The regional plant-protection service sprays for smallholders whose plots are too small, wet or steep for a tractor.
We are tendering for a battery-powered agricultural spraying quadcopter drone for our field stations, 1,000 a year.

1. It carries 22 litres (22 kg) of liquid and hovers with a full tank for 9 minutes on one battery.
2. It uses the packs our stations already own: 51.8 V, 22 Ah, 8.5 kg, 236.3 x 115.7 x 290.8 mm high. They stand upright, and their contacts face down under an overhang on one broad side. Two pegs stand out below, and the overhang has a 10 mm locking hole in its flank.
3. With its battery but no liquid it weighs at most 32 kg, so that two people can lift it.
4. It folds by hand, with no loose parts, to fit between a pickup's wheel arches: at most 1.1 m wide, 0.8 m long and 0.8 m high.
5. Empty, it must not fall over on ground that slopes 5 degrees, at any stage of folding.
6. It sprays a swath of 4 to 6 m at up to 10 litres a minute. The pilot can change the drop size in flight.
7. Tank and battery each come off and lock on without tools. Taking out the battery cuts all power.
8. It keeps its height above the crop, senses obstacles ahead and behind, and lets the pilot see ahead at night.
9. It withstands spray chemicals, dust, sun and a daily rinse with a hose.
10. Station staff repair the damage of a hard landing with ordinary hand tools, and renew only what is broken.
11. We look for a mid-priced machine. Price counts in the award, but so does the cost of spares.

# The design

## What 22 litres asks of the rotors

I estimate 28.5 kg with the pack, so take-off is at 50.5 kg. Each rotor carries 50.5 x 9.81 / 4 = 124 N in hover. For control I size each for 220 N, 1.8 times that.

The pack holds 51.8 x 22 = 1,140 Wh. The aircraft lands at 10% charge, so nine minutes allow 0.9 x 1,140 / 0.15 = 6,840 W. With 966 mm propellers I estimate 6,700 W. The rotors stand 1,070 mm apart across and 1,054 mm along, which leaves over 80 mm between the closest tips.

| Choice | Taken | Also weighed | Why it loses |
|---|---|---|---|
| Propeller | 966 mm | 800 mm, with shorter arms | Power rises as diameter falls: 6,700 x 966 / 800 = 8,090 W, or 7.6 minutes |
| Arm hinges | pins leaning 13° | upright pins | Both arms of a side would fold at one height and collide |
| Battery | behind the tank | under or on the tank | The sump is 258 mm above ground and the pack 291 mm tall; on top it would stand above 0.8 m |
| Drops | spinning discs | pressure nozzles | Drop size would change with flow, and a new range would need new nozzles |
| Frame | screwed bars and corners | one weldment | One bent corner would scrap the frame |

The liquid's centre lies 45 mm ahead of the rotors' middle. If the aircraft balances full, its centre of mass moves 22 x 45 / 28.5 = 35 mm back when empty. That is small against the 527 mm to the rotors.

## Arms that cross beside the tank

Each arm swings 110°. The front arms fold upward and the rear arms downward, so their axes pass about 120 mm apart. The folded motors stand 357 mm from the centreline. With propellers and atomizers the width is about 0.90 m.

The arm is a 35 x 1.5 mm tube. At its outer bolt holes, peak thrust gives 220 x 417 = 92 N m. Over 970 mm³ that is 95 MPa, against a yield of about 500 MPa for 7075-T6. The holes' edges see about three times that, 285 MPa; their fatigue life has still to be worked out and tested.

A sprung hook holds the arm open. Thrust pushes the rear arms home but tries to fold the front ones: 220 x sin 7° = 27 N sideways, and 27 x 455 / 30 = 410 N on the hook, less what the rotor's drag torque takes off, plus the push of two rubber pads. Its 14° undercut draws it in under load.

Disc springs press the hinge, so that the leaning arm stays where it is left. It needs up to 2.5 N m, and on a 5° slope 2.5 x sin 18° / sin 13° = 3.4 N m. Nested in twos, the springs would press with 2 kN and, at a friction of 0.15, hold only about 3 N m. A slipping arm can hit whoever folds it, so they are nested in threes, press with 3 kN and hold 3 x 3 / 2 = 4.5 N m. Whether the bushes bear this, and whether a wet hinge still holds on that slope, must be tested.

## Lift and yaw

| Axis | Needs | Has |
|---|---|---|
| Rotor, hover | 4.5 N m at about 2,800 rpm | 6 N m rated |
| Rotor, 220 N | 7.8 N m at 3,750 rpm | 9 N m peak |
| Atomizer, 15,000 rpm | 0.05 N m for the liquid | 0.19 N m rated |

The motors drive directly, without gears. A 6001 and a 6901 bearing carry each shaft. At 4,200 rpm a blade pulls 3.9 kN, which puts 3,900 / (12 x 11) = 30 MPa on the nylon round its bush. That doesn't yet show that the eye holds: its net section, fatigue and creep when wet and warm must be calculated, and blades overspun, before release. The pivot bolt stands in double shear between hub and strap.

Each motor leans 6° about its arm. In hover this adds 124 x sin 6° x 0.75 m = 9.7 N m of yaw to the 4.5 N m of drag torque, about three times as much in all.

## Drops under each rotor

A 55 mm disc hangs under each motor. Its speed sets the drop size, and the pumps set the flow. At 10 L/min each disc throws 0.042 kg/s at 43 m/s, which takes 78 W. Two bought 8 L/min diaphragm pumps each feed one side. A 3 mm orifice in each inlet evens out front and rear.

## Body and stance

The tank's ledges rest on the side rails, and its well hangs between them. An index plunger locks the tank and another the battery. Flared guides lead the pack onto a floating socket.

The skids stand 474 mm apart. They run on 100 mm behind the rear tees, because the aircraft leans back when only its front arms are folded. A bare tail would hang 6 mm above the ground, and the empty aircraft could rock back about 3° onto it and pinch a toe. A bought rubber foot, 34 mm across and glued on, lets each tail stand level with the tees.

## Pieces at 1,000 aircraft a year

| Pieces | Material | Process and what it asks |
|---|---|---|
| Frame bars | 6061-T6 | Extruded, sawn, drilled; solid 8 mm chords take the screws |
| Corners, leg sockets | 6061-T6 | Forged; corners profiled on the mill, sockets milled at their seats |
| Legs, skids, crossbar | 6061-T6 | Sawn tube, drilled |
| Arm tubes | 7075-T6 | Sawn tube, drilled for each place |
| Hinge roots, arm sockets, stalk bases, propeller hubs | 7075-T6 | Milled from profile or bar |
| Decks, brackets, battery tray | 5052-H32 | Laser-cut; bent with 2 mm inside radius |
| Motor feet and bells, latch levers | A380 | Die-cast with draft; seats machined |
| Pods, stalks, blades, fan covers, tee halves | PA6-GF30 | Moulded; thick places cored out |
| Atomizer housings | 6061-T6 | Turned from fluted extrusion |
| Wetted shafts, barbs, feed tubes | Stainless 316 | Turned or sawn |
| Atomizer discs | Acetal | Moulded |
| Canopy, tail cover | ASA | Moulded; 2.4 mm wall, 1.5° draft |
| Tank | HDPE | Rotomoulded, 3 mm wall |
| Filler neck, lid | PP | Moulded; threads turned |

Motors, controllers, pumps, radars, avionics, bearings and fasteners are bought.

## Leads and hoses through a folding arm

Hover draws 6,700 / 51.8 = 130 A. A circuit board behind the battery shares it among four pairs of leads, which run through the frame and arm tubes to a controller on each pod. The leads wind round the hose in four slack turns. These give at least 66 mm, and folding takes up to 60 mm. Each hose has its slack in a bight behind the battery.

## Assembly and service

The frame is screwed and pinned first, then come legs, tray, decks and avionics. Arms are finished on the bench, slid into their forks and pinned. Propellers and then covers follow, and tank and battery drop in last. To stow, fold the rear arms first so that their motors pass under the front tubes; open them last.

## Check against the brief

| Need | Verdict |
|---|---|
| 1. 22 L, 9 min | By estimate met only with a new pack; to be tested; 6,700 W x 0.15 h = 1,005 Wh, 88% of the pack, so little reserve; the flight controller lands the aircraft by itself at 10% charge, when 114 Wh are left for 114 / 6,700 x 60 = 1 minute of hover; until then a new pack gives 1,026 Wh, so one that has lost over 2% falls short: hover power must come down, and the service must tell us how worn its packs are |
| 2. Station packs | Outside fits: 0.5 mm play front and back, 0.85 mm each side; the places of contacts, pegs and locking hole are assumed, and we must get them and the permitted current from the service |
| 3. 32 kg | Met by estimate, 28.5 kg; to be weighed |
| 4. Folded size | Met: about 0.90 x 0.65 x 0.72 m |
| 5. 5° slope | To be tested; worst estimate 6.3°, tipping forward with only the rear arms folded and tank and battery out |
| 6. Swath, flow, drops | Pumps rated 16 L/min together, drop size set by disc speed; swath and flow at the discs to be tested |
| 7. No tools, power cut | Met: two plungers, hand couplings and a plug; every drive runs from the pack |
| 8. Sensing, night | Radars ahead, behind and below, two floodlights and a camera; to be tested in flight |
| 9. Chemicals, rinsing | To be tested; metal is mostly anodised, painted or stainless; varnish for the boards and a coating for the open lift motors must still be specified; the canopy is open round the frame's corners, so flight controller, radio and receiver under it are bought sealed, at a higher price |
| 10. Repair | Missed: legs, blades and whole arms unscrew, but a tube is bonded into its socket and takes it along; the socket must clamp it instead. How to slit it without weakening it, and how hard its bolts must pull, has to be worked out, and the grip tested at 92 N m |
| 11. Price | Not costed; machine and spares must be priced before we tender |

Some weak spots stay open. Four rotors leave no spare if one fails. The flight controller therefore keeps the aircraft below 15 m and 8 m/s, and stops all motors once it tips past 60°. From 15 m it falls for √(2 x 15 / 9.81) = 1.75 s. With a second more for tipping over it gets 8 x 2.75 = 22 m far, so the manual has the crew keep people 30 m away. We have yet to ask the service whether it takes the remaining risk. There is no wired stop button: the remote disarms the motors, and pulling the battery isolates them. As turning propellers bar the way to it, the flight controller also stops them when the remote has been silent for 2 s on the ground. If that controller hangs, the remote and this stop can both fail, so a cut-off with its own receiver must be added.

The model that follows still bonds the arm tubes into their sockets. Its release waits for the clamp, the separate cut-off and the calculations and tests named above.

design.py (build123d, millimetres) builds the pieces and their assembly, and ends with product, the parts list, where each made piece names the folder of its shop programs. Its other words: bodies: what moves as one, the first standing still; joins: how the copies of a body hold; joints: a tree, each at 0 in the pose drawn; stops: copies that meet at the end of a range; springs: their two ends; cables: drawn only; order: each copy with the way it comes from, and how far; show: about six seconds of the product at work; comes_out: pulls right out; bends: pressed aside as the other moves; carries: the load of its use; yearly: how many are made in a year; spec: the ratings, loads, sizes and flows of such a product; drives: what moves each axis; tools: tool points with their payload; balances: it walks, flies, swims or balances. Part 1 of 5:

FILE: design.py
"""Agricultural spraying quadcopter: 22 litre drop-in tank, four folding arms, four centrifugal atomizers. The nose points to -y."""

import functools
import math

from build123d import *


# Fasteners: stainless A4-80. A machine screw with neither a lock nut nor thread lock has a nylon patch
PITCH = {2.5: 0.45, 3: 0.5, 4: 0.7, 5: 0.8, 6: 1, 8: 1.25}
TAP_DRILL = {3: 2.5, 4: 3.3, 5: 4.2, 6: 5}
CLEAR = {3: 3.4, 4: 4.5, 5: 5.5, 6: 6.6}
DRILL_POINT = 118
CLAMP_GAP = 0.4  # left between the halves of a clamp, so that its screws squeeze the tube
FORGING_DRAFT, FORGING_EDGE, FORGING_STOCK = 3, 1.5, 1

# Arms: X runs outward from the hinge face, Z is up
ARM_Z = 508
ARM_ROOT = (170, 242)
ARM_ANGLE = 38
ARM_LENGTH = 463
MOTOR_LEAN = 6
HINGE_LEAN = 13  # front arms fold upward and rear arms downward, so that they cross with the rear blades between them
FOLD = 110
TUBE_D, TUBE_WALL = 35, 1.5
TUBE_START, TUBE_END = 6, ARM_LENGTH - 38
TUBE_BOLTS = (14, 46)
ROOT_T, ROOT_HALF_W, ROOT_HALF_H = 10, 22, 25
ROOT_SCREWS = [(y, z) for y in (-16, 16) for z in (-11.5, 11.5)]
PIN_AT, PIN_D, KNUCKLE_R = (8.5, 30), 8, 8
BUSH_D, BUSH_L, BUSH_FLANGE_D, BUSH_FLANGE_T = 10, 7.5, 15, 1
HINGE_SPRING, BLADE_SPRING = (0.9, 0.97), (0.4, 0.6)  # DIN 2093 A16 and C16: thickness, fitted height
LUG_HALF_H = 14
FORK_HALF_GAP = LUG_HALF_H + BUSH_FLANGE_T + 0.1
# The lock nut draws the disc springs, two opposed nests of three, to 3 kN; they press the lug on the lower ear through a bush that slides in the upper ear
EAR_BUSH_L, THRUST_BUSH_L, HINGE_PIN_L, HINGE_PIN_THREAD, HINGE_WASHER_T = 8, 12, 57, 13, 3
THRUST_BUSH_TOP = LUG_HALF_H + BUSH_FLANGE_T + THRUST_BUSH_L
HINGE_HEAD_Z = THRUST_BUSH_TOP + 2 * (2 * HINGE_SPRING[0] + HINGE_SPRING[1])
BOLT_SLEEVE_D, BOLT_SLEEVE_L = 6, 41.5  # leads and hose slide on it, not on the bolt's thread
SOCKET_HALF, SOCKET_L, SOCKET_HEAD_L, SOCKET_BEVEL = 21, 56, 17, 12
CABLE_WAY_D, SOCKET_WAY_D = 27, 31
LATCH_PIVOT, LATCH_PIN_D, LATCH_LIFT = (23, 30), 4, 8
LATCH_BASE_X, LATCH_BASE_W, LATCH_BASE_H, LATCH_BASE_T = (6, 56), 30, 14, 2
LATCH_W, LATCH_HOOK, LATCH_PLAY = 25.4, 2.5, 0.2
# Two pads take up the play and load the hook, so that it opens only while the arm is pushed home
PADS, PAD_D, PAD_L, PAD_POCKET = [(-8.5, z) for z in (-17, 17)], 6, 6, (7, 5)
LATCH_UNDERCUT = 14  # the load draws the hook in
SPRING_X, SPRING_D, SPRING_WIRE, SPRING_FITTED, SPRING_FREE = 36, 8, 1, 12, 16

# Frame: one hollow profile with solid chords that take the screws
BAR_W, BAR_H, BAR_WEB, BAR_CHORD = 17, 40, 2, 8
CHORD_Z = (BAR_H - BAR_CHORD) / 2
FRAME_TOP, FRAME_BOTTOM = ARM_Z + BAR_H / 2, ARM_Z - BAR_H / 2
RAIL_IN, RAIL_HALF_L = 141, 206
RAIL_OUT, RAIL_X = RAIL_IN + BAR_W, RAIL_IN + BAR_W / 2
END_OUT, END_HALF_L = 260, 118
END_Y = END_OUT - BAR_W / 2
MIDDLE_Y = 95.5
CORNER_FLANGE_T, CORNER_WALL_T = 5, 8
RAIL_FLANGE_T = 8  # the corner's flange on the rail carries the frame's twist as the aircraft yaws
CORNER_RAIL_SCREWS, CORNER_END_SCREWS = (167, 199), (79, 111)
CORNER_RAIL_DOWEL, CORNER_END_DOWEL, DOWEL_D, DOWEL_L = 190, 103, 4, 16  # spring pins carry the arm's moment into the frame
END_CABLE_X, END_CABLE_D = 56, 22
DECK_SCREWS, SHELF_SCREWS = (-95, -30, 30, 95), (-24, 24)
SHEET_T, SHEET_R, DECK_T = 2, 2, 3

# Landing gear
LEG_D, LEG_WALL, LEG_LEAN = 22, 1.5, 12
LEG_Y = (-190, 145)
SKID_X, SKID_Z = 237, 17
SKID_TAIL = 100  # behind the rear tee: it keeps the aircraft upright while only the front arms are folded
SKID_FOOT_L, SKID_FOOT_T = 17, 3  # on each tail, as deep as the tees, so that the aircraft doesn't rock back
LEG_START, LEG_END = LEG_D / 2, 467  # along the leg, from the skid's axis
LEG_GRIP, LEG_BOLT = 32, 16
LEG_SOCKET_W, LEG_SOCKET_SCREW, LEG_TONGUE_T = 28, 9, 10
TEE_R, TEE_HALF_L, TEE_H, TEE_WEB, TEE_PEG, TEE_BOLT = 14.5, 42, 46, 3.5, 30, 21
CROSSBAR_Z, CROSSBAR_D, CROSSBAR_WALL, CROSSBAR_HALF_L = 253, 18, 2, 158
CROSSBAR_END_X, CROSSBAR_END_D, CROSSBAR_END_SCREWS = 126, 23, (134, 151)
LEG_AT_CROSSBAR = SKID_X - (CROSSBAR_Z - SKID_Z) * math.tan(math.radians(LEG_LEAN))
HAT_HALF_L, HAT_H, HAT_W, HAT_FOOT = 96, 20, 16, 18
HAT_SCREW_X = HAT_HALF_L + 11
LAMP_X, LAMP_SCREW, CAMERA_SCREW, TERRAIN_SCREW = 61, 18, 12, 15

# Motor pod: the origin is where the motor's axis meets the arm's
POD_PLAN = [(58, 24), (24, 58), (-24, 58), (-58, 32), (-88, 31)]
POD_TURRET = [(56, 23), (23, 56), (-23, 56), (-56, 23)]
POD_ROWS = [(-22, [(46, 19), (19, 46), (-19, 46), (-54, 19)]), (-38, [(35, 15), (17, 28), (-17, 28), (-46, 18)]), (-68, [(21, 17), (13, 21), (-13, 21), (-22, 17)])]
POD_WALL, POD_STEP, POD_TOP = 3, 21, 30
POD_SCREWS = [(x, y) for x in (-77, -46) for y in (-23, 23)]
POD_PEG_X, PEG_D = -61, 6
ESC_X, ESC_W, ESC_H, ESC_SCREW = (-101, -57), 66, 31, (-64, 23)
WHIP_AT, WHIP_D, WHIP_TOP, WHIP_END = (18, 38), 5, -12, -142
POD_VENT, POD_VENT_D = (-19, 16), 9

# Lift motor and propeller, in the pod's frame
MOTOR_D, MOTOR_TOP = 100, 68.5
MOTOR_SCREWS = [(x, y) for x in (-20, 20) for y in (-20, 20)]
MOTOR_LEAD_X = -32
FOOT_WINDOWS_R, FOOT_WINDOW_D = -MOTOR_LEAD_X, 16  # the fan draws air from the pod through deck and foot
STATOR_D, STATOR_BORE, STATOR_Z = 88, 36, (36.5, 56.5)
YOKE_D, YOKE_BORE, YOKE_Z = 98, 94, (34, 60)
MOTOR_SHAFT_D = 12
BEARINGS = {"6001": (12, 17.1, 28, 8), "6901": (12, 15.8, 24, 6), "6800": (10, 12.9, 19, 5)}  # bore, over the inner ring, outside, width
SEAT_PRESS = {"6001": 0.02, "6901": 0.016, "6800": 0.013}  # N7 seats; all bearings are sealed and have C3 clearance, part of which these seats take up
UPPER_BEARING_Z = 51
BELL_TOP, HUB_Z = 63, 69.5
FAN_SCREW_R, FAN_VANES, FAN_T, FAN_SEAT = 40, 16, 2, 68
HUB_SCREWS = [(x, y) for x in (-9, 9) for y in (-8, 8)]
HUB_R, HUB_T, HUB_BLOCK, STRAP_T = 16, 9, 15.5, 3
BLADE_PIVOT, BLADE_ROOT_T, BLADE_BOLT_D, BLADE_WASHER_T = 32, 11.4, 8, 1
BLADE_BUSH_D, BLADE_BUSH_L = 12, 11  # a blade pulls 1.8 kN in hover and 3.9 kN at 4200 rpm: 14 and 30 MPa on the bush
BOLT_FOOT = HUB_Z + HUB_T - 3  # the bolt's shoulder stands in the hub and in the strap, in double shear
BLADE_Z = HUB_Z + HUB_T + BLADE_WASHER_T + BLADE_ROOT_T / 2
STRAP_Z = HUB_Z + HUB_T + 2 * BLADE_WASHER_T + BLADE_ROOT_T + BLADE_SPRING[1]
# A pair of blades lifts about 120 N at 2800 rpm and 4.3 N m, and 220 N at 3750 rpm and 7.8 N m
BLADE_ROWS = [  # from the pivot; leading edge y and z; trailing edge y and z; thickness
    (7, 13.5, 0, -13.5, 0, 10.4),
    (24, 14.5, 1, -16, -1.5, 9.5),
    (44, 15, 4, -24, -3.5, 7.3),
    (66, 18, 8, -37, -7, 6.2),
    (90, 19, 9.5, -40, -8.5, 6),
    (140, 20, 9, -36, -6, 5.5),
    (200, 21, 8.5, -30, -3.5, 5),
    (270, 20, 6.5, -25, -2.5, 4),
    (340, 15, 2, -22, -4, 3.2),
    (400, 7, -4.5, -20, -8, 2.5),
    (433, -1, -9.5, -19, -11.7, 2),
    (451, -8, -12.5, -18, -13.5, 1.4),
]

# Stalk and atomizer, in the pod's frame
STALK_PIVOT_Z, STALK_D, STALK_TOP = -50, 24, -64
STALK_FLARE = (-152, -168)
EAR_R, EAR_Y, BASE_ROOT_Y, BASE_LEG_T, BASE_HALF = 12, (4.5, 13), (10, 16), 6, 26
STALK_STEPS, TOOTH_H, TOOTH_R = 24, 0.7, (7.5, 11.5)
STALK_SLOT = (-39, 17.5, 13.5)  # the pod's opening: from x, to x, half width
KNOB_D, KNOB_NECK, KNOB_H, KNOB_STUD = 24, 11, 8, 16
BODY_D, BODY_SEAM, BODY_NECK_D, BODY_NECK, BODY_END = 46, -188, 40, -220, -229
COIL_D, COIL_Z = 43, (-215, -203)  # 4312 stator
CONTROL_BORE, CONTROL_FLOOR, POTTING_D, POTTING_H = 41, -185, 37, 6
SPINDLE_D, SPINDLE_BEARINGS = 10, (-224, -200)
# The upper outer ring slides in an H7 seat, and a wave washer on it preloads both bearings
SEAT_PLAY, SEAT_BOSS_D, SPIGOT_END = 0.01, 24, -199
WAVE_BORE, WAVE_D, WAVE_T, WAVE_FITTED, WAVES = 15.3, 18.6, 0.25, 1, 3
SEAL_D, FEED_SEAL_D, FEED_SEAL_Z, SEAL_W = 18, 16, -193.5, 4
STALK_SCREW_Z, BODY_SCREW_Z = -173, -191.5
BARB_D, BARB_BORE, FEED_D = 11, 9, 5
RIB_D, FLUTES, FLUTE_W = 48, 12, 7
TOOTHED_D, TOOTHED_TEETH, TOOTHED_SCREW_R = 64, 50, 14.5
DISC_D, DISC_TOP, DISC_END = 55, -242, -250
DISC_SEAT_D, DISC_FLATS = 8, 6.5

# Tank and lid
TANK_WALL = 3
TANK_HALF_W, TANK_TOP_HALF_W, TANK_WELL_HALF_W = 149, 138, 139
TANK_FRONT, TANK_WELL_FRONT, TANK_BACK = -190, -174, 86.5
TANK_PLAY = 1.5
LEDGE_HALF_W, LEDGE_Y, LEDGE_H = 157, (-110, 40), 14  # its seat on the rails
TANK_TOP, TANK_WAIST, TANK_CHIN, TANK_SUMP = 657, 585, 342, 258
FILLER_AT, FILLER_D = (-57, -94), 102
OUTLET_Y, OUTLET_D, GAUGE_X, GAUGE_D = 48, 20, -36, 12
NECK_D, NECK_THREAD_D, NECK_PITCH, NECK_H, NECK_SCREW_R = 148, 114, 2, 29, 65
GASKET_T, GASKET_FITTED = 3, 2  # closed-cell foam, which the well nuts can squeeze and which follows the tank's wall between them
LID_GASKET_T, LID_GASKET_FITTED = 3, 2  # closed-cell foam, which a hand can squeeze
NECK_Z = TANK_TOP + GASKET_FITTED
LID_Z = NECK_Z + NECK_H + LID_GASKET_FITTED
LID_D, LID_SKIRT, LID_DISH_D, LID_DISH, LID_WALL, LID_TURN = 156, 14, 108, 18, 3, -42
METER_SCREW_X, METER_SCREW_Z, METER_TOP = 15, 351, 327
RECESS_HALF_W, RECESS_BACK, RECESS_TOP = 34, -140, 375  # the meter hangs within the tank's outline, and lifts out with it
TANK_INSERT = (8, 10)  # blind, so that no hole goes through the wall

# Tank and battery are each held down by an index plunger on an angle
PLUNGER_D, PLUNGER_PITCH, PLUNGER_THREAD, PLUNGER_PIN, PLUNGER_TRAVEL = 16, 1.5, 26, 8, 8
ANGLE_LEG, ANGLE_T, ANGLE_W, PLUNGER_H = 50, 6, 24, 30
ANGLE_SCREWS = [(x, 6.5) for x in (9, 35)]
TANK_LOCK_X, TANK_LOCK_Z, TANK_POCKET = 69, FRAME_BOTTOM - DECK_T - PLUNGER_H, (24, 18, 10)

# Covers and what they hide
NOSE_PLAN = [(58, -317), (122, -285), (129, -196)]
COVER_WALL, COVER_DRAFT = 2.4, 1.5
NOSE_BROW, NOSE_TOP = 554, 584
NOSE_RIM, NOSE_NOTCH = (0.8, 8), [(56, 0), (52, 4)]
WING_X, WING_Y, WING_TOP, WING_SCREW = 146, -265, 539, (139, 258)
ANTENNA_AT, ANTENNA_Z, ANTENNA_D, ANTENNA_H = (98, -245), 586, 24, 33
NOSE_LUG = (70, -190)
TAIL_HALF_W, TAIL_Y, TAIL_TOP = 100, (END_OUT - 3, 336), (541, 528)
SOCKET_TAIL = (18, 9.5)  # the battery socket's lead outlet fills the notch in the tail cover
TAIL_LUGS = [(x, y) for x in (-106, 106) for y in (284, 322)]
BATTERY = (236.3, 115.7, 290.8)
BATTERY_Y, TRAY_Z, TRAY_HALF_W, TRAY_HALF_L = 165, 274, 119, 55
GUIDE_W, GUIDE_PLAY, GUIDE_FLARE, GUIDE_LIP = 22, 0.5, 25, 16
BATTERY_NOSE_HALF_W, BATTERY_LOCK_Y = 30, END_Y - ANGLE_SCREWS[0][1]
TRAY_SCREWS, FLOOR_BOLTS, BATTERY_PEG_X = (BATTERY_Y - 18, BATTERY_Y + 18), [(x, y) for x in (-106, 106) for y in (-44, 44)], 86
PUMP_X, PUMP_DROP, PUMP_SCREWS = 38, 32, [(x, y) for x in (-24, 24) for y in (-20, 20)]
POWER_BOARD, POWER_BOARD_Y, POWER_BOARD_HOLES = (170, 46, 3.2), 305, [(x, y) for x in (-80, 80) for y in (-18, 18)]
HUB_BOARD, HUB_BOARD_Y, HUB_BOARD_HOLES = (120, 38, 1.6), -221, [(x, y) for x in (-55, 55) for y in (-14, 14)]
STANDOFF_H = 6
SHELF_Y, SHELF, DAMPERS, DAMPER_H = -243, (124, 70), [(x, y) for x in (-54, 54) for y in (-27, 27)], 8
RADAR, RADAR_SCREW_X, RADAR_RISE = (62, 16, 38), 37, 32
RADAR_Y, BRACKET_FOOT, BRACKET_SCREW = 290, 22, (20, 14)
BOX_AT, BOX_SCREW, MODULE_AT = (68, -281), 12, (68, 305)
GROMMET_AT, TAIL_GROMMET_AT = (92, -216), (87, 275.5)

QUADRANTS = [(-1, -1), (1, -1), (1, 1), (-1, 1)]  # arms 1 to 4: front left, front right, rear right, rear left
ROTOR_ANGLES = [99, 78, 87, 91]
UP, DOWN = (0, 0, 1), (0, 0, -1)
ON_BASE = (Align.CENTER, Align.CENTER, Align.MIN)


def sin(angle):
    return math.sin(math.radians(angle))


def cos(angle):
    return math.cos(math.radians(angle))


def tan(angle):
    return math.tan(math.radians(angle))


def polar(r, angle, centre=(0, 0)):
    return (centre[0] + r * cos(angle), centre[1] + r * sin(angle))


def ring_of(r, count, start=0):
    return [polar(r, start + 360 * k / count) for k in range(count)]


def mirrored_y(half):
    return [*half, *((x, -y, *radius) for x, y, *radius in reversed(half))]


def mirrored_x(half):
    return [*half, *((-x, y, *radius) for x, y, *radius in reversed(half))]


def inset(outline, by):
    """An anticlockwise outline with every side moved inward."""
    moved = []
    for a, b, c in zip(outline[-1:] + outline[:-1], outline, outline[1:] + outline[:1]):
        m, n = (Vector(p[1] - q[1], q[0] - p[0]).normalized() for p, q in ((a, b), (b, c)))
        corner = Vector(b) + (m + n) * (by / (1 + m.dot(n)))
        moved.append((corner.X, corner.Y))
    return moved


def shape(outline):
    """A face from corners (x, y) or (x, y, radius)."""
    area = sum(a[0] * b[1] - a[1] * b[0] for a, b in zip(outline, outline[1:] + outline[:1]))
    with BuildSketch() as sketch:
        Polygon(*(p[:2] for p in (outline if area > 0 else outline[::-1])), align=None)
        for p in outline:
            if len(p) > 2:
                fillet(sketch.vertices().sort_by_distance((*p[:2], 0))[0], p[2])
    return sketch.sketch.face()


ACROSS = {"X": Plane.YZ, "Y": Plane.XZ, "Z": Plane.XY}


def prism(outline, axis, start, end, mode=Mode.ADD):
    """Extrudes an outline along an axis; its corners are (y, z), (x, z) or (x, y)."""
    way = -1 if axis == "Y" else 1
    extrude(ACROSS[axis].offset(way * start) * shape(outline), way * (end - start), mode=mode)


def block(x, y, z, mode=Mode.ADD):
    prism([(x[0], y[0]), (x[1], y[0]), (x[1], y[1]), (x[0], y[1])], "Z", *z, mode=mode)


def spun(profile, at=(0, 0, 0), along=UP, mode=Mode.ADD):
    """Revolves a profile of corners (r, z) about an axis."""
    revolve(Plane(at, z_dir=along).location * (Plane.XZ * shape(profile)), Axis(at, along), mode=mode)


@functools.cache
def turned(*profile):
    with BuildPart() as body:
        spun(list(profile))
    return body.part


def post(at, d, z, draft=0, mode=Mode.ADD):
    """An upright round, d across at z[0], that narrows by its draft toward z[1]."""
    spun([(0, z[0]), (d / 2, z[0]), (d / 2 - abs(z[1] - z[0]) * tan(draft), z[1]), (0, z[1])], (*at, 0), mode=mode)


def rod(at, along, d, length, mode=Mode.ADD):
    spun([(0, 0), (d / 2, 0), (d / 2, length), (0, length)], at, along, mode)


def lofted(rows, mode=Mode.ADD):
    """A faceted body through level outlines (z, corners)."""
    loft([Plane.XY.offset(z) * shape(outline) for z, outline in rows], ruled=True, mode=mode)


def drafted(outline, z, draft, mode=Mode.ADD):
    """An anticlockwise outline at z[0] that narrows by its draft toward z[1]."""
    lofted([(z[0], outline), (z[1], inset(outline, abs(z[1] - z[0]) * tan(draft)))], mode)


def forging(outline, axis, half, stock=0):
    """An outline that widens by the dies' draft from both flat faces to the parting between them."""
    section = ACROSS[axis] * offset(shape(outline), stock + half * tan(FORGING_DRAFT), mode=Mode.PRIVATE)
    with BuildPart() as body:
        extrude(section, half, both=True, taper=FORGING_DRAFT)
        ends = body.edges().group_by(Axis((0, 0, 0), ACROSS[axis].z_dir))
        fillet(ends[0] + ends[-1], FORGING_EDGE)
    return body.part


def oblong(x, y, *radius):
    return [(x[0], y[0], *radius), (x[1], y[0], *radius), (x[1], y[1], *radius), (x[0], y[1], *radius)]


def facet(a, b, c, wall=0):
    """Cuts away what lies above the plane through three points, and a wall under it."""
    normal = (Vector(b) - Vector(a)).cross(Vector(c) - Vector(a))
    split(bisect_by=Plane(a, z_dir=normal if normal.Z > 0 else -normal).offset(-wall), keep=Keep.BOTTOM)


def hole(at, along, d, depth, **more):
    return {"at": list(at), "along": list(along), "d": d, "depth": depth, **more}


def tapped(at, along, m, length):
    return hole(at, along, TAP_DRILL[m], length + 3 * PITCH[m], tap=m, tap_depth=length)


def tapped_through(at, along, m, thickness):
    return tapped(at, along, m, thickness + 2 * PITCH[m])


def strip(path):
    """The section of a bent sheet, from the corners of its middle line."""
    sides = []
    for side in (1, -1):
        edge = []
        for k, p in enumerate(path):
            ways = [(Vector(b) - Vector(a)).normalized() for a, b in zip(path[max(k - 1, 0) :], path[max(k - 1, 0) + 1 : k + 2])]
            corner = Vector(p) + sum((Vector(-w.Y, w.X) for w in ways), Vector()) * (side * SHEET_T / 2)
            radius = [SHEET_R + SHEET_T * (ways[0].cross(ways[1]).Z * side < 0)] if len(ways) > 1 else []
            edge.append((corner.X, corner.Y, *radius))
        sides.append(edge)
    return sides[0] + sides[1][::-1]


def plate(outline, holes, thickness=SHEET_T):
    """A flat piece with round holes (x, y, d)."""
    with BuildSketch() as flat:
        add(shape(outline))
        for x, y, d in holes:
            with Locations((x, y)):
                Circle(d / 2, mode=Mode.SUBTRACT)
    extrude(flat.sketch, thickness)


def drill(holes):
    """Cuts drilled, reamed and tapped holes; the depth is that of the full diameter."""
    cuts = []
    for h in holes:
        r, depth = h.get("ream", h["d"]) / 2, h["depth"]
        mouth = [(h["tap"] / 2, 0), (h["tap"] / 2, h["tap_depth"]), (r, h["tap_depth"])] if "tap" in h else [(r, 0)]
        cuts.append(Plane(tuple(h["at"]), z_dir=tuple(h["along"])).location * turned((0, 0), *mouth, (r, depth), (0, depth + r / tan(DRILL_POINT / 2))))
    if cuts:
        add(cuts, mode=Mode.SUBTRACT)


# ---------------------------------------------------------------- frame

BAR_OUTLINE = oblong((-BAR_W / 2, BAR_W / 2), (-BAR_H / 2, BAR_H / 2), 0.5)
BAR_VOID = oblong((BAR_WEB - BAR_W / 2, BAR_W / 2 - BAR_WEB), (BAR_CHORD - BAR_H / 2, BAR_H / 2 - BAR_CHORD), 1)
CHORDS = (-CHORD_Z, CHORD_Z)
SIDES = (-1, 1)
LEG_SOCKET_SCREWS = [y + s * LEG_SOCKET_SCREW for y in LEG_Y for s in SIDES]
RAIL_HOLES = [
    *(tapped_through((BAR_W / 2, y, z), (-1, 0, 0), 4, BAR_W) for y in sorted({*LEG_SOCKET_SCREWS, *(s * y for y in CORNER_RAIL_SCREWS for s in SIDES)}) for z in CHORDS),
    *(hole((BAR_W / 2, MIDDLE_Y, z), (-1, 0, 0), CLEAR[4], BAR_W + 1) for z in CHORDS),
    *(tapped_through((0, y, BAR_H / 2), DOWN, 4, BAR_CHORD) for y in TRAY_SCREWS),
    *(hole((BAR_W / 2, s * CORNER_RAIL_DOWEL, z), (-1, 0, 0), DOWEL_D, BAR_W + 1) for s in SIDES for z in CHORDS),
]
BATTERY_LOCK_X = BATTERY_NOSE_HALF_W + 1.5 + PLUNGER_THREAD
END_MEMBER_HOLES = [
    *(tapped_through((s * x, BAR_W / 2, z), (0, -1, 0), 4, BAR_W) for s in SIDES for x in CORNER_END_SCREWS for z in CHORDS),
    *(hole((s * END_CABLE_X, BAR_W / 2, 0), (0, -1, 0), END_CABLE_D, BAR_W + 1) for s in SIDES),
    *(tapped_through((x, 0, -BAR_H / 2), UP, 4, BAR_CHORD) for x in DECK_SCREWS),
    *(tapped_through((x, 0, BAR_H / 2), DOWN, 4, BAR_CHORD) for x in (*SHELF_SCREWS, *(BATTERY_LOCK_X + x for x, y in ANGLE_SCREWS))),
    *(hole((s * CORNER_END_DOWEL, BAR_W / 2, z), (0, -1, 0), DOWEL_D, BAR_W + 1) for s in SIDES for z in CHORDS),
]
MIDDLE_MEMBER_HOLES = [tapped((s * RAIL_IN, 0, z), (-s, 0, 0), 4, 9.5) for s in SIDES for z in CHORDS]


def frame_bar(axis, half_length, holes):
    with BuildPart() as bar:
        prism(BAR_OUTLINE, axis, -half_length, half_length)
        prism(BAR_VOID, axis, -half_length, half_length, Mode.SUBTRACT)
        drill(holes)
    return bar.part


def make_side_rail():
    return frame_bar("Y", RAIL_HALF_L, RAIL_HOLES)


def make_end_member():
    return frame_bar("X", END_HALF_L, END_MEMBER_HOLES)


def make_middle_member():
    return frame_bar("X", RAIL_IN, MIDDLE_MEMBER_HOLES)


def corner_outline():
    """The rear right corner in plan: a wall square to the arm, with a flange on the rail and one on the end member."""
    face, back = (polar(-depth, ARM_ANGLE, ARM_ROOT) for depth in (ROOT_T, ROOT_T + CORNER_WALL_T))
    shoulder = polar(ROOT_HALF_W, ARM_ANGLE - 90, face)
    out_x, out_y = RAIL_OUT + RAIL_FLANGE_T, END_OUT + CORNER_FLANGE_T
    rail_tip, end_tip = CORNER_RAIL_SCREWS[0] - 8, CORNER_END_SCREWS[0] - 8
    return [
        (RAIL_OUT, rail_tip), (out_x, rail_tip, 1), (out_x, shoulder[1] - (shoulder[0] - out_x) * tan(ARM_ANGLE), 6.5), (*shoulder, 1),
        (face[0] - (out_y - face[1]) * tan(ARM_ANGLE), out_y, 4), (end_tip, out_y, 1), (end_tip, END_OUT),
        (back[0] - (END_OUT - back[1]) * tan(ARM_ANGLE), END_OUT, 6.5), (RAIL_OUT, back[1] - (RAIL_OUT - back[0]) / tan(ARM_ANGLE), 6.5),
    ]


def corner_holes(side):
    face = Pos(*polar(-ROOT_T, ARM_ANGLE, ARM_ROOT)) * Rot(Z=ARM_ANGLE) * Rot(X=HINGE_LEAN)
    inward = (-side * cos(ARM_ANGLE), -sin(ARM_ANGLE), 0)
    mouths = [(side * p.X, p.Y, p.Z) for p in ((face * Pos(0, y, z)).position for y, z in [(0, 0), *ROOT_SCREWS])]
    return [
        hole(mouths[0], inward, CABLE_WAY_D, 18),
        *(hole(at, inward, TAP_DRILL[5], 23, tap=5, tap_depth=10) for at in mouths[1:]),
        *(hole((side * (RAIL_OUT + RAIL_FLANGE_T), y, z), (-side, 0, 0), CLEAR[4], RAIL_FLANGE_T + 1) for y in CORNER_RAIL_SCREWS for z in CHORDS),
        *(hole((side * x, END_OUT + CORNER_FLANGE_T, z), (0, -1, 0), CLEAR[4], 6) for x in CORNER_END_SCREWS for z in CHORDS),
        *(hole((side * (RAIL_OUT + RAIL_FLANGE_T), CORNER_RAIL_DOWEL, z), (-side, 0, 0), DOWEL_D, RAIL_FLANGE_T + 1) for z in CHORDS),
        *(hole((side * CORNER_END_DOWEL, END_OUT + CORNER_FLANGE_T, z), (0, -1, 0), DOWEL_D, 6) for z in CHORDS),
        tapped((side * WING_SCREW[0], WING_SCREW[1], -BAR_H / 2), UP, 3, 6.5),
    ]


@functools.cache
def make_right_corner():
    with BuildPart() as corner:
        prism(corner_outline(), "Z", -BAR_H / 2, BAR_H / 2)
        drill(corner_holes(1))
    return corner.part


def make_left_corner():
    with BuildPart() as corner:
        mirror(make_right_corner(), about=Plane.YZ)
    return corner.part


NOSE_DECK = mirrored_x([(52, -303, 3), (59, -315, 3), (121, -284, 3), (122, TANK_WELL_FRONT - TANK_PLAY, 3)])  # its rear edge stops the tank
TANK_LOCK_Y = TANK_WELL_FRONT - TANK_PLAY - 0.5 - PLUNGER_THREAD
NOSE_DECK_HOLES = [
    *((-TANK_LOCK_X - y, TANK_LOCK_Y - x, CLEAR[4]) for x, y in ANGLE_SCREWS),
    *((x, -END_Y, CLEAR[4]) for x in DECK_SCREWS),
    *((s * BRACKET_SCREW[0], BRACKET_SCREW[1] - RADAR_Y, CLEAR[4]) for s in SIDES),
    *((s * BOX_AT[0] + t * BOX_SCREW, BOX_AT[1], CLEAR[3]) for s in SIDES for t in SIDES),
    *((s * GROMMET_AT[0], GROMMET_AT[1], 16) for s in SIDES),
]
NOSE_DECK_TAPS = [tapped_through((x, y, DECK_T), DOWN, 3, DECK_T) for x, y in [*((x, y + HUB_BOARD_Y) for x, y in HUB_BOARD_HOLES), *((s * NOSE_LUG[0], NOSE_LUG[1]) for s in SIDES)]]
TAIL_DECK = oblong((-113, 113), (END_OUT - BAR_W, TAIL_Y[1]), 4)
TAIL_DECK_HOLES = [
    *((x, END_Y, CLEAR[4]) for x in DECK_SCREWS),
    *((s * BRACKET_SCREW[0], RADAR_Y - BRACKET_SCREW[1], CLEAR[4]) for s in SIDES),
    *((s * MODULE_AT[0] + t * BOX_SCREW, MODULE_AT[1], CLEAR[3]) for s in SIDES for t in SIDES),
    *((s * TAIL_GROMMET_AT[0], TAIL_GROMMET_AT[1], 16) for s in SIDES),
]
TAIL_DECK_TAPS = [tapped_through((x, y, DECK_T), DOWN, 3, DECK_T) for x, y in [*((x, y + POWER_BOARD_Y) for x, y in POWER_BOARD_HOLES), *TAIL_LUGS]]
SHELF_OUTLINE = oblong((-SHELF[0] / 2, SHELF[0] / 2), (-SHELF[1] / 2, SHELF[1] / 2), 6)
SHELF_HOLES = [*((x, -END_Y - SHELF_Y, CLEAR[4]) for x in SHELF_SCREWS), *((x, 16, 22) for x in (-30, 0, 30))]
SHELF_TAPS = [tapped_through((x, y, DECK_T), DOWN, 3, DECK_T) for x, y in DAMPERS]
FLOOR_OUTLINE = oblong((SHEET_R + 1 - TRAY_HALF_W, TRAY_HALF_W - SHEET_R - 1), (-TRAY_HALF_L, TRAY_HALF_L), 4)
FLOOR_HOLES = [*((x, y, CLEAR[4]) for x, y in FLOOR_BOLTS), *((s * PUMP_X + x, y, CLEAR[4]) for s in SIDES for x, y in PUMP_SCREWS), *((s * BATTERY_PEG_X, 0, 16) for s in SIDES)]


def deck(outline, holes, taps, thickness=DECK_T):
    with BuildPart() as sheet:
        plate(outline, holes, thickness)
        drill(taps)
    return sheet.part


def make_nose_deck():
    return deck(NOSE_DECK, NOSE_DECK_HOLES, NOSE_DECK_TAPS)


def make_tail_deck():
    return deck(TAIL_DECK, TAIL_DECK_HOLES, TAIL_DECK_TAPS)


def make_avionics_shelf():
    return deck(SHELF_OUTLINE, SHELF_HOLES, SHELF_TAPS)


def make_battery_floor():
    return deck(FLOOR_OUTLINE, FLOOR_HOLES, [], SHEET_T)


# Bent sheets: the middle line, the axis of the bends, the half width, round holes (place, d) and windows (place, along the bends, across them)
MID = SHEET_T / 2
TRAY_DEPTH = FRAME_TOP - TRAY_Z
GUIDE_Y, GUIDE_Z, GUIDE_MOUTH = BATTERY[1] / 2 + GUIDE_PLAY, (10, TRAY_DEPTH - 8), TRAY_DEPTH + 6
BATTERY_CHEEK = dict(
    path=[(BATTERY_PEG_X + 10, -MID), (TRAY_HALF_W + MID, -MID), (TRAY_HALF_W + MID, TRAY_DEPTH + MID), (RAIL_OUT - 1, TRAY_DEPTH + MID)], axis="Y", half=TRAY_HALF_L - 3,
    holes=[*(((RAIL_X, y - BATTERY_Y, TRAY_DEPTH + MID), CLEAR[4]) for y in TRAY_SCREWS), *(((x, y, -MID), CLEAR[4]) for x, y in FLOOR_BOLTS if x > 0)],
    windows=[((TRAY_HALF_W + MID, 0, z), 76, 96) for z in (72, 184)],
)
RADAR_BRACKET = dict(
    path=[(BRACKET_FOOT, MID), (MID, MID), (MID, RADAR_RISE + 12)], axis="X", half=43,
    holes=[*(((s * BRACKET_SCREW[0], BRACKET_SCREW[1], MID), CLEAR[4]) for s in SIDES), *(((x, MID, RADAR_RISE), d) for x, d in ((-RADAR_SCREW_X, CLEAR[3]), (0, 10), (RADAR_SCREW_X, CLEAR[3])))],
)
METER_FOOT_SCREW = (16, -18)
METER_BRACKET = dict(
    path=[(-27, MID), (-MID, MID), (-MID, 33)], axis="X", half=26,
    holes=[*(((s * METER_FOOT_SCREW[0], METER_FOOT_SCREW[1], MID), CLEAR[4]) for s in SIDES), *(((s * METER_SCREW_X, -MID, METER_SCREW_Z - METER_TOP), CLEAR[5]) for s in SIDES)],
)
LAMP_BAR_SCREWS = [*(s * LAMP_X + t * LAMP_SCREW for s in SIDES for t in SIDES), *(s * CAMERA_SCREW for s in SIDES)]
LAMP_BRACKET = dict(
    path=mirrored_x([(-HAT_HALF_L - HAT_FOOT, MID), (-HAT_HALF_L, MID), (-HAT_HALF_L, HAT_H - MID)]), axis="Y", half=HAT_W / 2,
    holes=[*(((s * HAT_SCREW_X, 0, MID), 4.2) for s in SIDES), *(((x, 0, HAT_H - MID), CLEAR[3]) for x in LAMP_BAR_SCREWS)],
)


def on_path(path, axis, at):
    """The straight of a bent sheet on which a place lies: its number, its direction and the distance along it."""
    p = Vector(at[axis == "X"], at[2])
    for k, (a, b) in enumerate(zip(path, path[1:])):
        way, offset = (Vector(b) - Vector(a)).normalized(), p - Vector(a)
        if abs(way.cross(offset).Z) < 0.01 and 0 < way.dot(offset) < math.dist(a, b):
            return k, way, way.dot(offset)


def bent_sheet(path, axis, half, holes, windows=()):
    across = Vector(1, 0, 0) if axis == "X" else Vector(0, 1, 0)
    normal = lambda at: across.cross(ACROSS[axis].from_local_coords(on_path(path, axis, at)[1]))
    with BuildPart() as sheet:
        prism(strip(path), axis, -half, half)
        for at, d in holes:
            rod(Vector(at) - normal(at) * MID, normal(at), d, SHEET_T, Mode.SUBTRACT)
        for at, w, h in windows:
            with BuildSketch(Plane(at, across, normal(at))):
                RectangleRounded(w, h, 3)
            extrude(amount=MID, both=True, mode=Mode.SUBTRACT)
    return sheet.part


def make_battery_cheek():
    """Its front and rear flanges guide the pack from their flared mouths down to the floor."""
    tip, outer = TRAY_HALF_W - GUIDE_W, SHEET_R + SHEET_T
    knee, heel = (GUIDE_Y, GUIDE_MOUTH), (GUIDE_Y + SHEET_T, GUIDE_MOUTH - SHEET_T * tan(GUIDE_FLARE / 2))
    lip = polar(GUIDE_LIP, 90 - GUIDE_FLARE, knee)
    with BuildPart() as guide:
        prism(strip([(TRAY_HALF_W + MID, BATTERY_CHEEK["half"]), (TRAY_HALF_W + MID, GUIDE_Y + MID), (tip, GUIDE_Y + MID)]), "Z", *GUIDE_Z)
        prism([(GUIDE_Y, GUIDE_Z[1]), (*knee, outer), lip, polar(SHEET_T, -GUIDE_FLARE, lip), (*heel, SHEET_R), (heel[0], GUIDE_Z[1])], "X", tip, TRAY_HALF_W - outer)
        mirror(about=Plane.XZ)
    with BuildPart() as cheek:
        add(bent_sheet(**BATTERY_CHEEK))
        add(guide.part)
    return cheek.part


PLUNGER_ANGLE = [(-ANGLE_T, 0), (ANGLE_LEG - ANGLE_T, 0), (ANGLE_LEG - ANGLE_T, ANGLE_T), (0, ANGLE_T), (0, ANGLE_LEG), (-ANGLE_T, ANGLE_LEG)]
PLUNGER_ANGLE_HOLES = [
    hole((0, 0, PLUNGER_H), (-1, 0, 0), PLUNGER_D - PLUNGER_PITCH, ANGLE_T + 5 * PLUNGER_PITCH, tap=PLUNGER_D, pitch=PLUNGER_PITCH, tap_depth=ANGLE_T + 2 * PLUNGER_PITCH),
    *(hole((x, y, 0), UP, CLEAR[4], ANGLE_T + 1) for x, y in ANGLE_SCREWS),
]


def make_plunger_angle():
    with BuildPart() as angle:
        prism(PLUNGER_ANGLE, "Y", -ANGLE_W / 2, ANGLE_W / 2)
        drill(PLUNGER_ANGLE_HOLES)
    return angle.part


def make_radar_bracket():
    return bent_sheet(**RADAR_BRACKET)


def make_meter_bracket():
    return bent_sheet(**METER_BRACKET)


def make_lamp_bracket():
    return bent_sheet(**LAMP_BRACKET)


# ---------------------------------------------------------------- landing gear


def on_leg(along, across=0):
    """A place (x, z) on the right leg, from the inner lower edge of its rail."""
    return polar(across, LEG_LEAN, polar(along, 90 + LEG_LEAN, (SKID_X - RAIL_IN, SKID_Z - FRAME_BOTTOM)))


LEG_MOUTH = LEG_END - LEG_GRIP
LEG_SOCKET_OUTLINE = [
    (*on_leg(LEG_MOUTH, -LEG_SOCKET_W / 2), 2), (*on_leg(LEG_MOUTH, LEG_SOCKET_W / 2), 2), (*on_leg(LEG_END - 2, LEG_SOCKET_W / 2), 5), (BAR_W, FORGING_STOCK, 2), (FORGING_STOCK, FORGING_STOCK, 4),
    (FORGING_STOCK, BAR_H + FORGING_STOCK, 2), (-LEG_TONGUE_T - FORGING_STOCK, BAR_H + FORGING_STOCK, 2), (-LEG_TONGUE_T - FORGING_STOCK, -2, 5), (*on_leg(LEG_END + 6, -LEG_SOCKET_W / 2), 4),
]
LEG_SOCKET_HOLES = [
    hole((on_leg(LEG_MOUTH - 1)[0], 0, on_leg(LEG_MOUTH - 1)[1]), (-sin(LEG_LEAN), 0, cos(LEG_LEAN)), LEG_D + 0.1, LEG_GRIP + 1),
    hole((on_leg(LEG_END - LEG_BOLT)[0], -LEG_SOCKET_W / 2, on_leg(LEG_END - LEG_BOLT)[1]), (0, 1, 0), CLEAR[4], LEG_SOCKET_W + 1),
    *(hole((-LEG_TONGUE_T, s * LEG_SOCKET_SCREW, BAR_H / 2 + z), (1, 0, 0), CLEAR[4], LEG_TONGUE_T + 1) for s in SIDES for z in CHORDS),
]


def make_leg_socket():
    with BuildPart() as socket:
        add(forging(LEG_SOCKET_OUTLINE, "Y", LEG_SOCKET_W / 2))
        seat = [(2 * BAR_W, 0), (0, 0), (0, BAR_H), (-LEG_TONGUE_T, BAR_H), (-LEG_TONGUE_T, 0), (-BAR_W, 0), (-BAR_W, 2 * BAR_H), (2 * BAR_W, 2 * BAR_H)]
        prism(seat, "Y", -LEG_SOCKET_W, LEG_SOCKET_W, Mode.SUBTRACT)
        drill(LEG_SOCKET_HOLES)
    return socket.part


def cross_hole(at, along, d, across):
    """Right through a tube or boss whose middle is at that place."""
    return hole(Vector(at) - Vector(along) * (across / 2), along, d, across + 1)


def tube(along, d, wall, start, end, holes=()):
    with BuildPart() as piece:
        spun(oblong((d / 2 - wall, d / 2), (start, end)), along=along)
        drill(holes)
    return piece.part


LEG_CROSSBAR = (CROSSBAR_Z - SKID_Z) / cos(LEG_LEAN)
REAR_LEG_HOLES = [cross_hole((0, 0, TEE_PEG), (1, 0, 0), PEG_D, LEG_D), cross_hole((0, 0, LEG_END - LEG_BOLT), (0, 1, 0), CLEAR[4], LEG_D)]
SLEEVE_D, SLEEVE_L = 7, 20  # keeps the crossbar's bolt from crushing the leg
SLEEVE_FOOT = -math.sqrt((LEG_D / 2 - LEG_WALL) ** 2 - (SLEEVE_D / 2) ** 2)
FRONT_LEG_HOLES = [*REAR_LEG_HOLES, cross_hole((0, 0, LEG_CROSSBAR), (1, 0, 0), CLEAR[4], LEG_D), hole((LEG_D / 2, 0, LEG_CROSSBAR), (-1, 0, 0), SLEEVE_D + 0.1, 4)]
SKID_ENDS = (LEG_Y[0] - TEE_HALF_L, LEG_Y[1] + TEE_HALF_L + SKID_TAIL)
SKID_HOLES = [cross_hole((0, y + s * TEE_PEG, 0), (1, 0, 0), PEG_D, LEG_D) for y in LEG_Y for s in SIDES]
CROSSBAR_HOLES = [
    *(hole((s * x, 0, -CROSSBAR_D / 2), UP, 2.8, 4) for s in SIDES for x in CROSSBAR_END_SCREWS),
    *(hole((s * HAT_SCREW_X, 0, CROSSBAR_D / 2), DOWN, 2.8, 4) for s in SIDES),
    *(cross_hole((s * TERRAIN_SCREW, 0, 0), DOWN, CLEAR[4], CROSSBAR_D) for s in SIDES),
]


def make_front_leg():
    return tube(UP, LEG_D, LEG_WALL, LEG_START, LEG_END, FRONT_LEG_HOLES)


def make_rear_leg():
    return tube(UP, LEG_D, LEG_WALL, LEG_START, LEG_END, REAR_LEG_HOLES)


def make_skid():
    return tube((0, 1, 0), LEG_D, LEG_WALL, *SKID_ENDS, SKID_HOLES)


def make_crossbar():
    return tube((1, 0, 0), CROSSBAR_D, CROSSBAR_WALL, -CROSSBAR_HALF_L, CROSSBAR_HALF_L, CROSSBAR_HOLES)


COPE_SETBACK = 5
CROSSBAR_END_START = CROSSBAR_END_X - LEG_AT_CROSSBAR
OFF_LEG = Vector(-cos(LEG_LEAN), 0, -sin(LEG_LEAN))
CROSSBAR_END_HOLES = [
    hole((CROSSBAR_END_START, 0, 0), (1, 0, 0), CROSSBAR_D + 0.1, CROSSBAR_HALF_L - CROSSBAR_END_X + 0.5),
    hole(OFF_LEG * (LEG_D / 2 - 0.5), OFF_LEG, TAP_DRILL[4], 18, tap=4, tap_depth=10),
    *(hole((x - LEG_AT_CROSSBAR, 0, -CROSSBAR_END_D / 2), UP, 3.8, 5) for x in CROSSBAR_END_SCREWS),
]


def make_crossbar_end():
    """A sleeve coped to the leg, whose axis passes through the origin."""
    with BuildPart() as end:
        rod((CROSSBAR_END_START, 0, 0), (1, 0, 0), CROSSBAR_END_D, -CROSSBAR_END_START)
        split(bisect_by=Plane(OFF_LEG * COPE_SETBACK, z_dir=OFF_LEG))
        Cylinder(LEG_D / 2, 3 * LEG_D, rotation=(0, -LEG_LEAN, 0), mode=Mode.SUBTRACT)
        drill(CROSSBAR_END_HOLES)
    return end.part


@functools.cache
def tee_bores(beyond=0):
    with BuildPart() as bores:
        rod((-TEE_HALF_L - beyond, 0, 0), (1, 0, 0), LEG_D, 2 * (TEE_HALF_L + beyond))
        rod((0, 4, 0), (0, 1, 0), LEG_D, TEE_H - 4 + beyond)
    return bores.part


def make_tee_half():
    """The skid lies along X and the leg along Y; the collars are the feet."""
    collar = [(TEE_R, TEE_HALF_L - 5), (SKID_Z, TEE_HALF_L - 4), (SKID_Z, TEE_HALF_L - 0.5), (LEG_D / 2, TEE_HALF_L), (0, TEE_HALF_L)]
    with BuildPart() as tee:
        spun(mirrored_y(collar), along=(1, 0, 0))
        spun([(0, 4), (TEE_R, 4), *((r, z + TEE_H - TEE_HALF_L) for r, z in collar)], along=(0, 1, 0))
        split(bisect_by=Plane.XY.offset(CLAMP_GAP / 2))
        drafted(mirrored_x([(TEE_HALF_L - 6, 10), (TEE_HALF_L - 6, 18), (16, TEE_H - 7)]), (CLAMP_GAP / 2, TEE_WEB), 2)
        add(tee_bores(), mode=Mode.SUBTRACT)
        for at in ((-TEE_PEG, 0), (TEE_PEG, 0), (0, TEE_PEG)):
            post(at, PEG_D - 0.2, (LEG_D / 2 + 1, LEG_D / 2 - 3), 1)
        for s in SIDES:
            post((s * TEE_BOLT, TEE_BOLT), CLEAR[4], (0, TEE_WEB), mode=Mode.SUBTRACT)
    return tee.part


# ---------------------------------------------------------------- arm hinge, latch and tube


def fold_stop(along):
    """A place on the face that the socket's side meets when the arm is folded."""
    return polar(along, FOLD, polar(PIN_AT[1] - SOCKET_HALF, FOLD - 90, PIN_AT))


FORK_TIP = PIN_AT[0] + KNUCKLE_R
ROOT_OUTLINE = [
    (-ROOT_T, -ROOT_HALF_W, 0.5), (0, -ROOT_HALF_W, 0.5), (0, ROOT_HALF_W, 0.5), (FORK_TIP, ROOT_HALF_W, KNUCKLE_R), (FORK_TIP, PIN_AT[1] + 2),
    fold_stop(2), fold_stop(8.5), (1, PIN_AT[1] + 10, 6), (-ROOT_T, ROOT_HALF_W + 2, 2),
]
ROOT_COUNTERBORE, FORK_LEAD_IN = (9.5, 5.5), 0.6
CATCH_H = LATCH_HOOK + 1
CATCH_X = CATCH_H * tan(LATCH_UNDERCUT) - ROOT_T
RAMP_H, RAMP_ANGLE, RAMP_END, RAMP_RUN_OUT = 3, 30, 10, 2  # lifts the hook as the arm swings home


def make_hinge_root():
    with BuildPart() as root:
        prism(ROOT_OUTLINE, "Z", -ROOT_HALF_H, ROOT_HALF_H)
        block((0, 2 * FORK_TIP), (0, 2 * PIN_AT[1]), (-FORK_HALF_GAP, FORK_HALF_GAP), Mode.SUBTRACT)
        for s in SIDES:
            top, floor, ear = s * ROOT_HALF_H, s * (ROOT_HALF_H - CATCH_H), s * FORK_HALF_GAP
            prism([(-ROOT_T, top), (CATCH_X, floor), (-ROOT_T, floor)], "Y", -PIN_AT[1], PIN_AT[1], Mode.SUBTRACT)
            prism([(FORK_TIP, ear), (FORK_TIP - FORK_LEAD_IN, ear), (FORK_TIP, ear + s * FORK_LEAD_IN)], "Y", 0, 2 * PIN_AT[1], Mode.SUBTRACT)
            reach = RAMP_RUN_OUT + RAMP_H / tan(RAMP_ANGLE)
            ramp = [(0, top), (reach, top), (0, top - s * reach * tan(RAMP_ANGLE))]
            prism([(RAMP_RUN_OUT - x, z) for x, z in ramp], "Y", -PIN_AT[1], RAMP_END, Mode.SUBTRACT)
            spun(ramp, (RAMP_RUN_OUT, RAMP_END, 0), mode=Mode.SUBTRACT)
        post(PIN_AT, BUSH_D, (-ROOT_HALF_H, ROOT_HALF_H), mode=Mode.SUBTRACT)
        for at in PADS:
            rod((0, *at), (-1, 0, 0), *PAD_POCKET, Mode.SUBTRACT)
        rod((0, 0, 0), (-1, 0, 0), CABLE_WAY_D, ROOT_T, Mode.SUBTRACT)
        with Locations(*(Plane.YZ * Pos(y, z) for y, z in ROOT_SCREWS)):
            CounterBoreHole(CLEAR[5] / 2, ROOT_COUNTERBORE[0] / 2, ROOT_COUNTERBORE[1], ROOT_T)
    return root.part


def bevelled_square(near, far):
    """The socket's section, with its bevels on the knuckle's side and on the other."""
    return mirrored_y([(SOCKET_HALF, SOCKET_HALF - near), (SOCKET_HALF - near, SOCKET_HALF), (far - SOCKET_HALF, SOCKET_HALF), (-SOCKET_HALF, SOCKET_HALF - far)])


SOCKET_HEAD, SOCKET_SLEEVE = bevelled_square(1, SOCKET_BEVEL), bevelled_square(SOCKET_BEVEL, SOCKET_BEVEL)
LUG_TIP = PIN_AT[1] + KNUCKLE_R
SOCKET_BORE, LEAD_IN, TUBE_BOLT_HOLE = TUBE_D + 0.1, 0.5, BOLT_SLEEVE_D + 0.2
SOCKET_HOLES = [cross_hole((x, 0, 0), DOWN, TUBE_BOLT_HOLE, 2 * SOCKET_HALF) for x in TUBE_BOLTS]


def make_arm_socket():
    with BuildPart() as socket:
        prism(SOCKET_HEAD, "X", 0, SOCKET_HEAD_L)
        prism(SOCKET_SLEEVE, "X", SOCKET_HEAD_L, SOCKET_L)
        prism([(0, 0), (SOCKET_HEAD_L, 0), (SOCKET_HEAD_L, LUG_TIP, KNUCKLE_R), (0, LUG_TIP, KNUCKLE_R)], "Z", -LUG_HALF_H, LUG_HALF_H)
        r, way = SOCKET_BORE / 2, SOCKET_WAY_D / 2
        spun([(0, 0), (way + LEAD_IN, 0), (way, LEAD_IN), (way, TUBE_START), (r, TUBE_START), (r, SOCKET_L - LEAD_IN), (r + LEAD_IN, SOCKET_L), (0, SOCKET_L)], along=(1, 0, 0), mode=Mode.SUBTRACT)
        post(PIN_AT, BUSH_D, (-LUG_HALF_H, LUG_HALF_H), mode=Mode.SUBTRACT)
        drill(SOCKET_HOLES)
    return socket.part


LATCH_FLOOR, LATCH_BASE_TOP = SOCKET_HALF + LATCH_BASE_T, SOCKET_HALF + LATCH_BASE_H
LATCH_CHANNEL = mirrored_x([(LATCH_BASE_W / 2, SOCKET_HALF, 0.5), (LATCH_BASE_W / 2, LATCH_BASE_TOP, 0.5), (LATCH_BASE_W / 2 - LATCH_BASE_T, LATCH_BASE_TOP, 0.5), (LATCH_BASE_W / 2 - LATCH_BASE_T, LATCH_FLOOR)])
LATCH_BASE_HOLES = [
    *(hole((x, 0, SOCKET_HALF), UP, CLEAR[5], 3) for x in TUBE_BOLTS),
    hole((SPRING_X, 0, SOCKET_HALF), UP, SPRING_D + 0.5, 3),
    cross_hole((LATCH_PIVOT[0], 0, LATCH_PIVOT[1]), (0, 1, 0), LATCH_PIN_D + 0.1, LATCH_BASE_W),
]

def make_latch_base():
    with BuildPart() as base:
        prism(LATCH_CHANNEL, "X", *LATCH_BASE_X)
        drill(LATCH_BASE_HOLES)
    return base.part


HEEL_X = LATCH_BASE_X[1] - 1
HEEL_Z = LATCH_PIVOT[1] + (LATCH_FLOOR - LATCH_PIVOT[1] + (HEEL_X - LATCH_PIVOT[0]) * sin(LATCH_LIFT)) / cos(LATCH_LIFT)
HOOK_X, HOOK_Z = -ROOT_T - LATCH_PLAY, ROOT_HALF_H - LATCH_HOOK
LEVER_TOE = [(4.5, 26), (6.5, LATCH_FLOOR + 0.2), (8.5, LATCH_FLOOR + 0.2), (10.5, 26)]  # stands on the base while the arm is folded
LEVER_UNDERSIDE = [
    (-18.5, 26), (-12.5, HOOK_Z), (HOOK_X + 1, HOOK_Z), (HOOK_X + 1.1, ROOT_HALF_H), (-1, ROOT_HALF_H), (3, 26), *LEVER_TOE, (27, 26), (42, 29), (51, 29.5), (53, HEEL_Z), (HEEL_X, HEEL_Z), (58, 30), (72, 33),
]
LEVER_BACK = [(71.8, 35.5, 1), (52, 33, 6), (42, 37, 6), (16, 37, 8), (2, 31.8, 6), (-12.5, 31.5, 3), (-18, 28, 1)]
LEVER_HOLES = [cross_hole((LATCH_PIVOT[0], 0, LATCH_PIVOT[1]), (0, 1, 0), LATCH_PIN_D + 0.1, LATCH_W)]


def lever_casting():
    roof, side = SOCKET_HALF + SPRING_FITTED, LATCH_W / 2
    with BuildPart() as hollow:
        prism([(0.8, 22), (20, roof + 1), (41, roof + 1), (54.2, 22)], "Y", -side, side)
        prism(mirrored_x([(side - 3, 22), (side - 3.5, roof, 1)]), "X", 0, HEEL_X, Mode.INTERSECT)
    with BuildPart() as lever:
        prism(LEVER_UNDERSIDE + LEVER_BACK, "Y", -side, side)
        drafted(mirrored_y([(80, side + 0.1), (6, side + 0.1), (-19, 3.5)]), (HOOK_Z, HOOK_Z + 16), 1.5, Mode.INTERSECT)
        add(hollow.part, mode=Mode.SUBTRACT)
        post((SPRING_X, 0), SPRING_D - 2 * SPRING_WIRE - 0.4, (roof, roof - 2), 8)
    return lever.part


def make_latch_lever():
    with BuildPart() as lever:
        add(lever_casting())
        prism([(HOOK_X, ROOT_HALF_H), (HOOK_X + LATCH_HOOK * tan(LATCH_UNDERCUT), HOOK_Z), (-2, HOOK_Z), (-2, ROOT_HALF_H)], "Y", -LATCH_W, LATCH_W, Mode.SUBTRACT)
        drill(LEVER_HOLES)
    return lever.part


def make_latch_spring():
    return tube(UP, SPRING_D, SPRING_WIRE, 0, SPRING_FITTED)
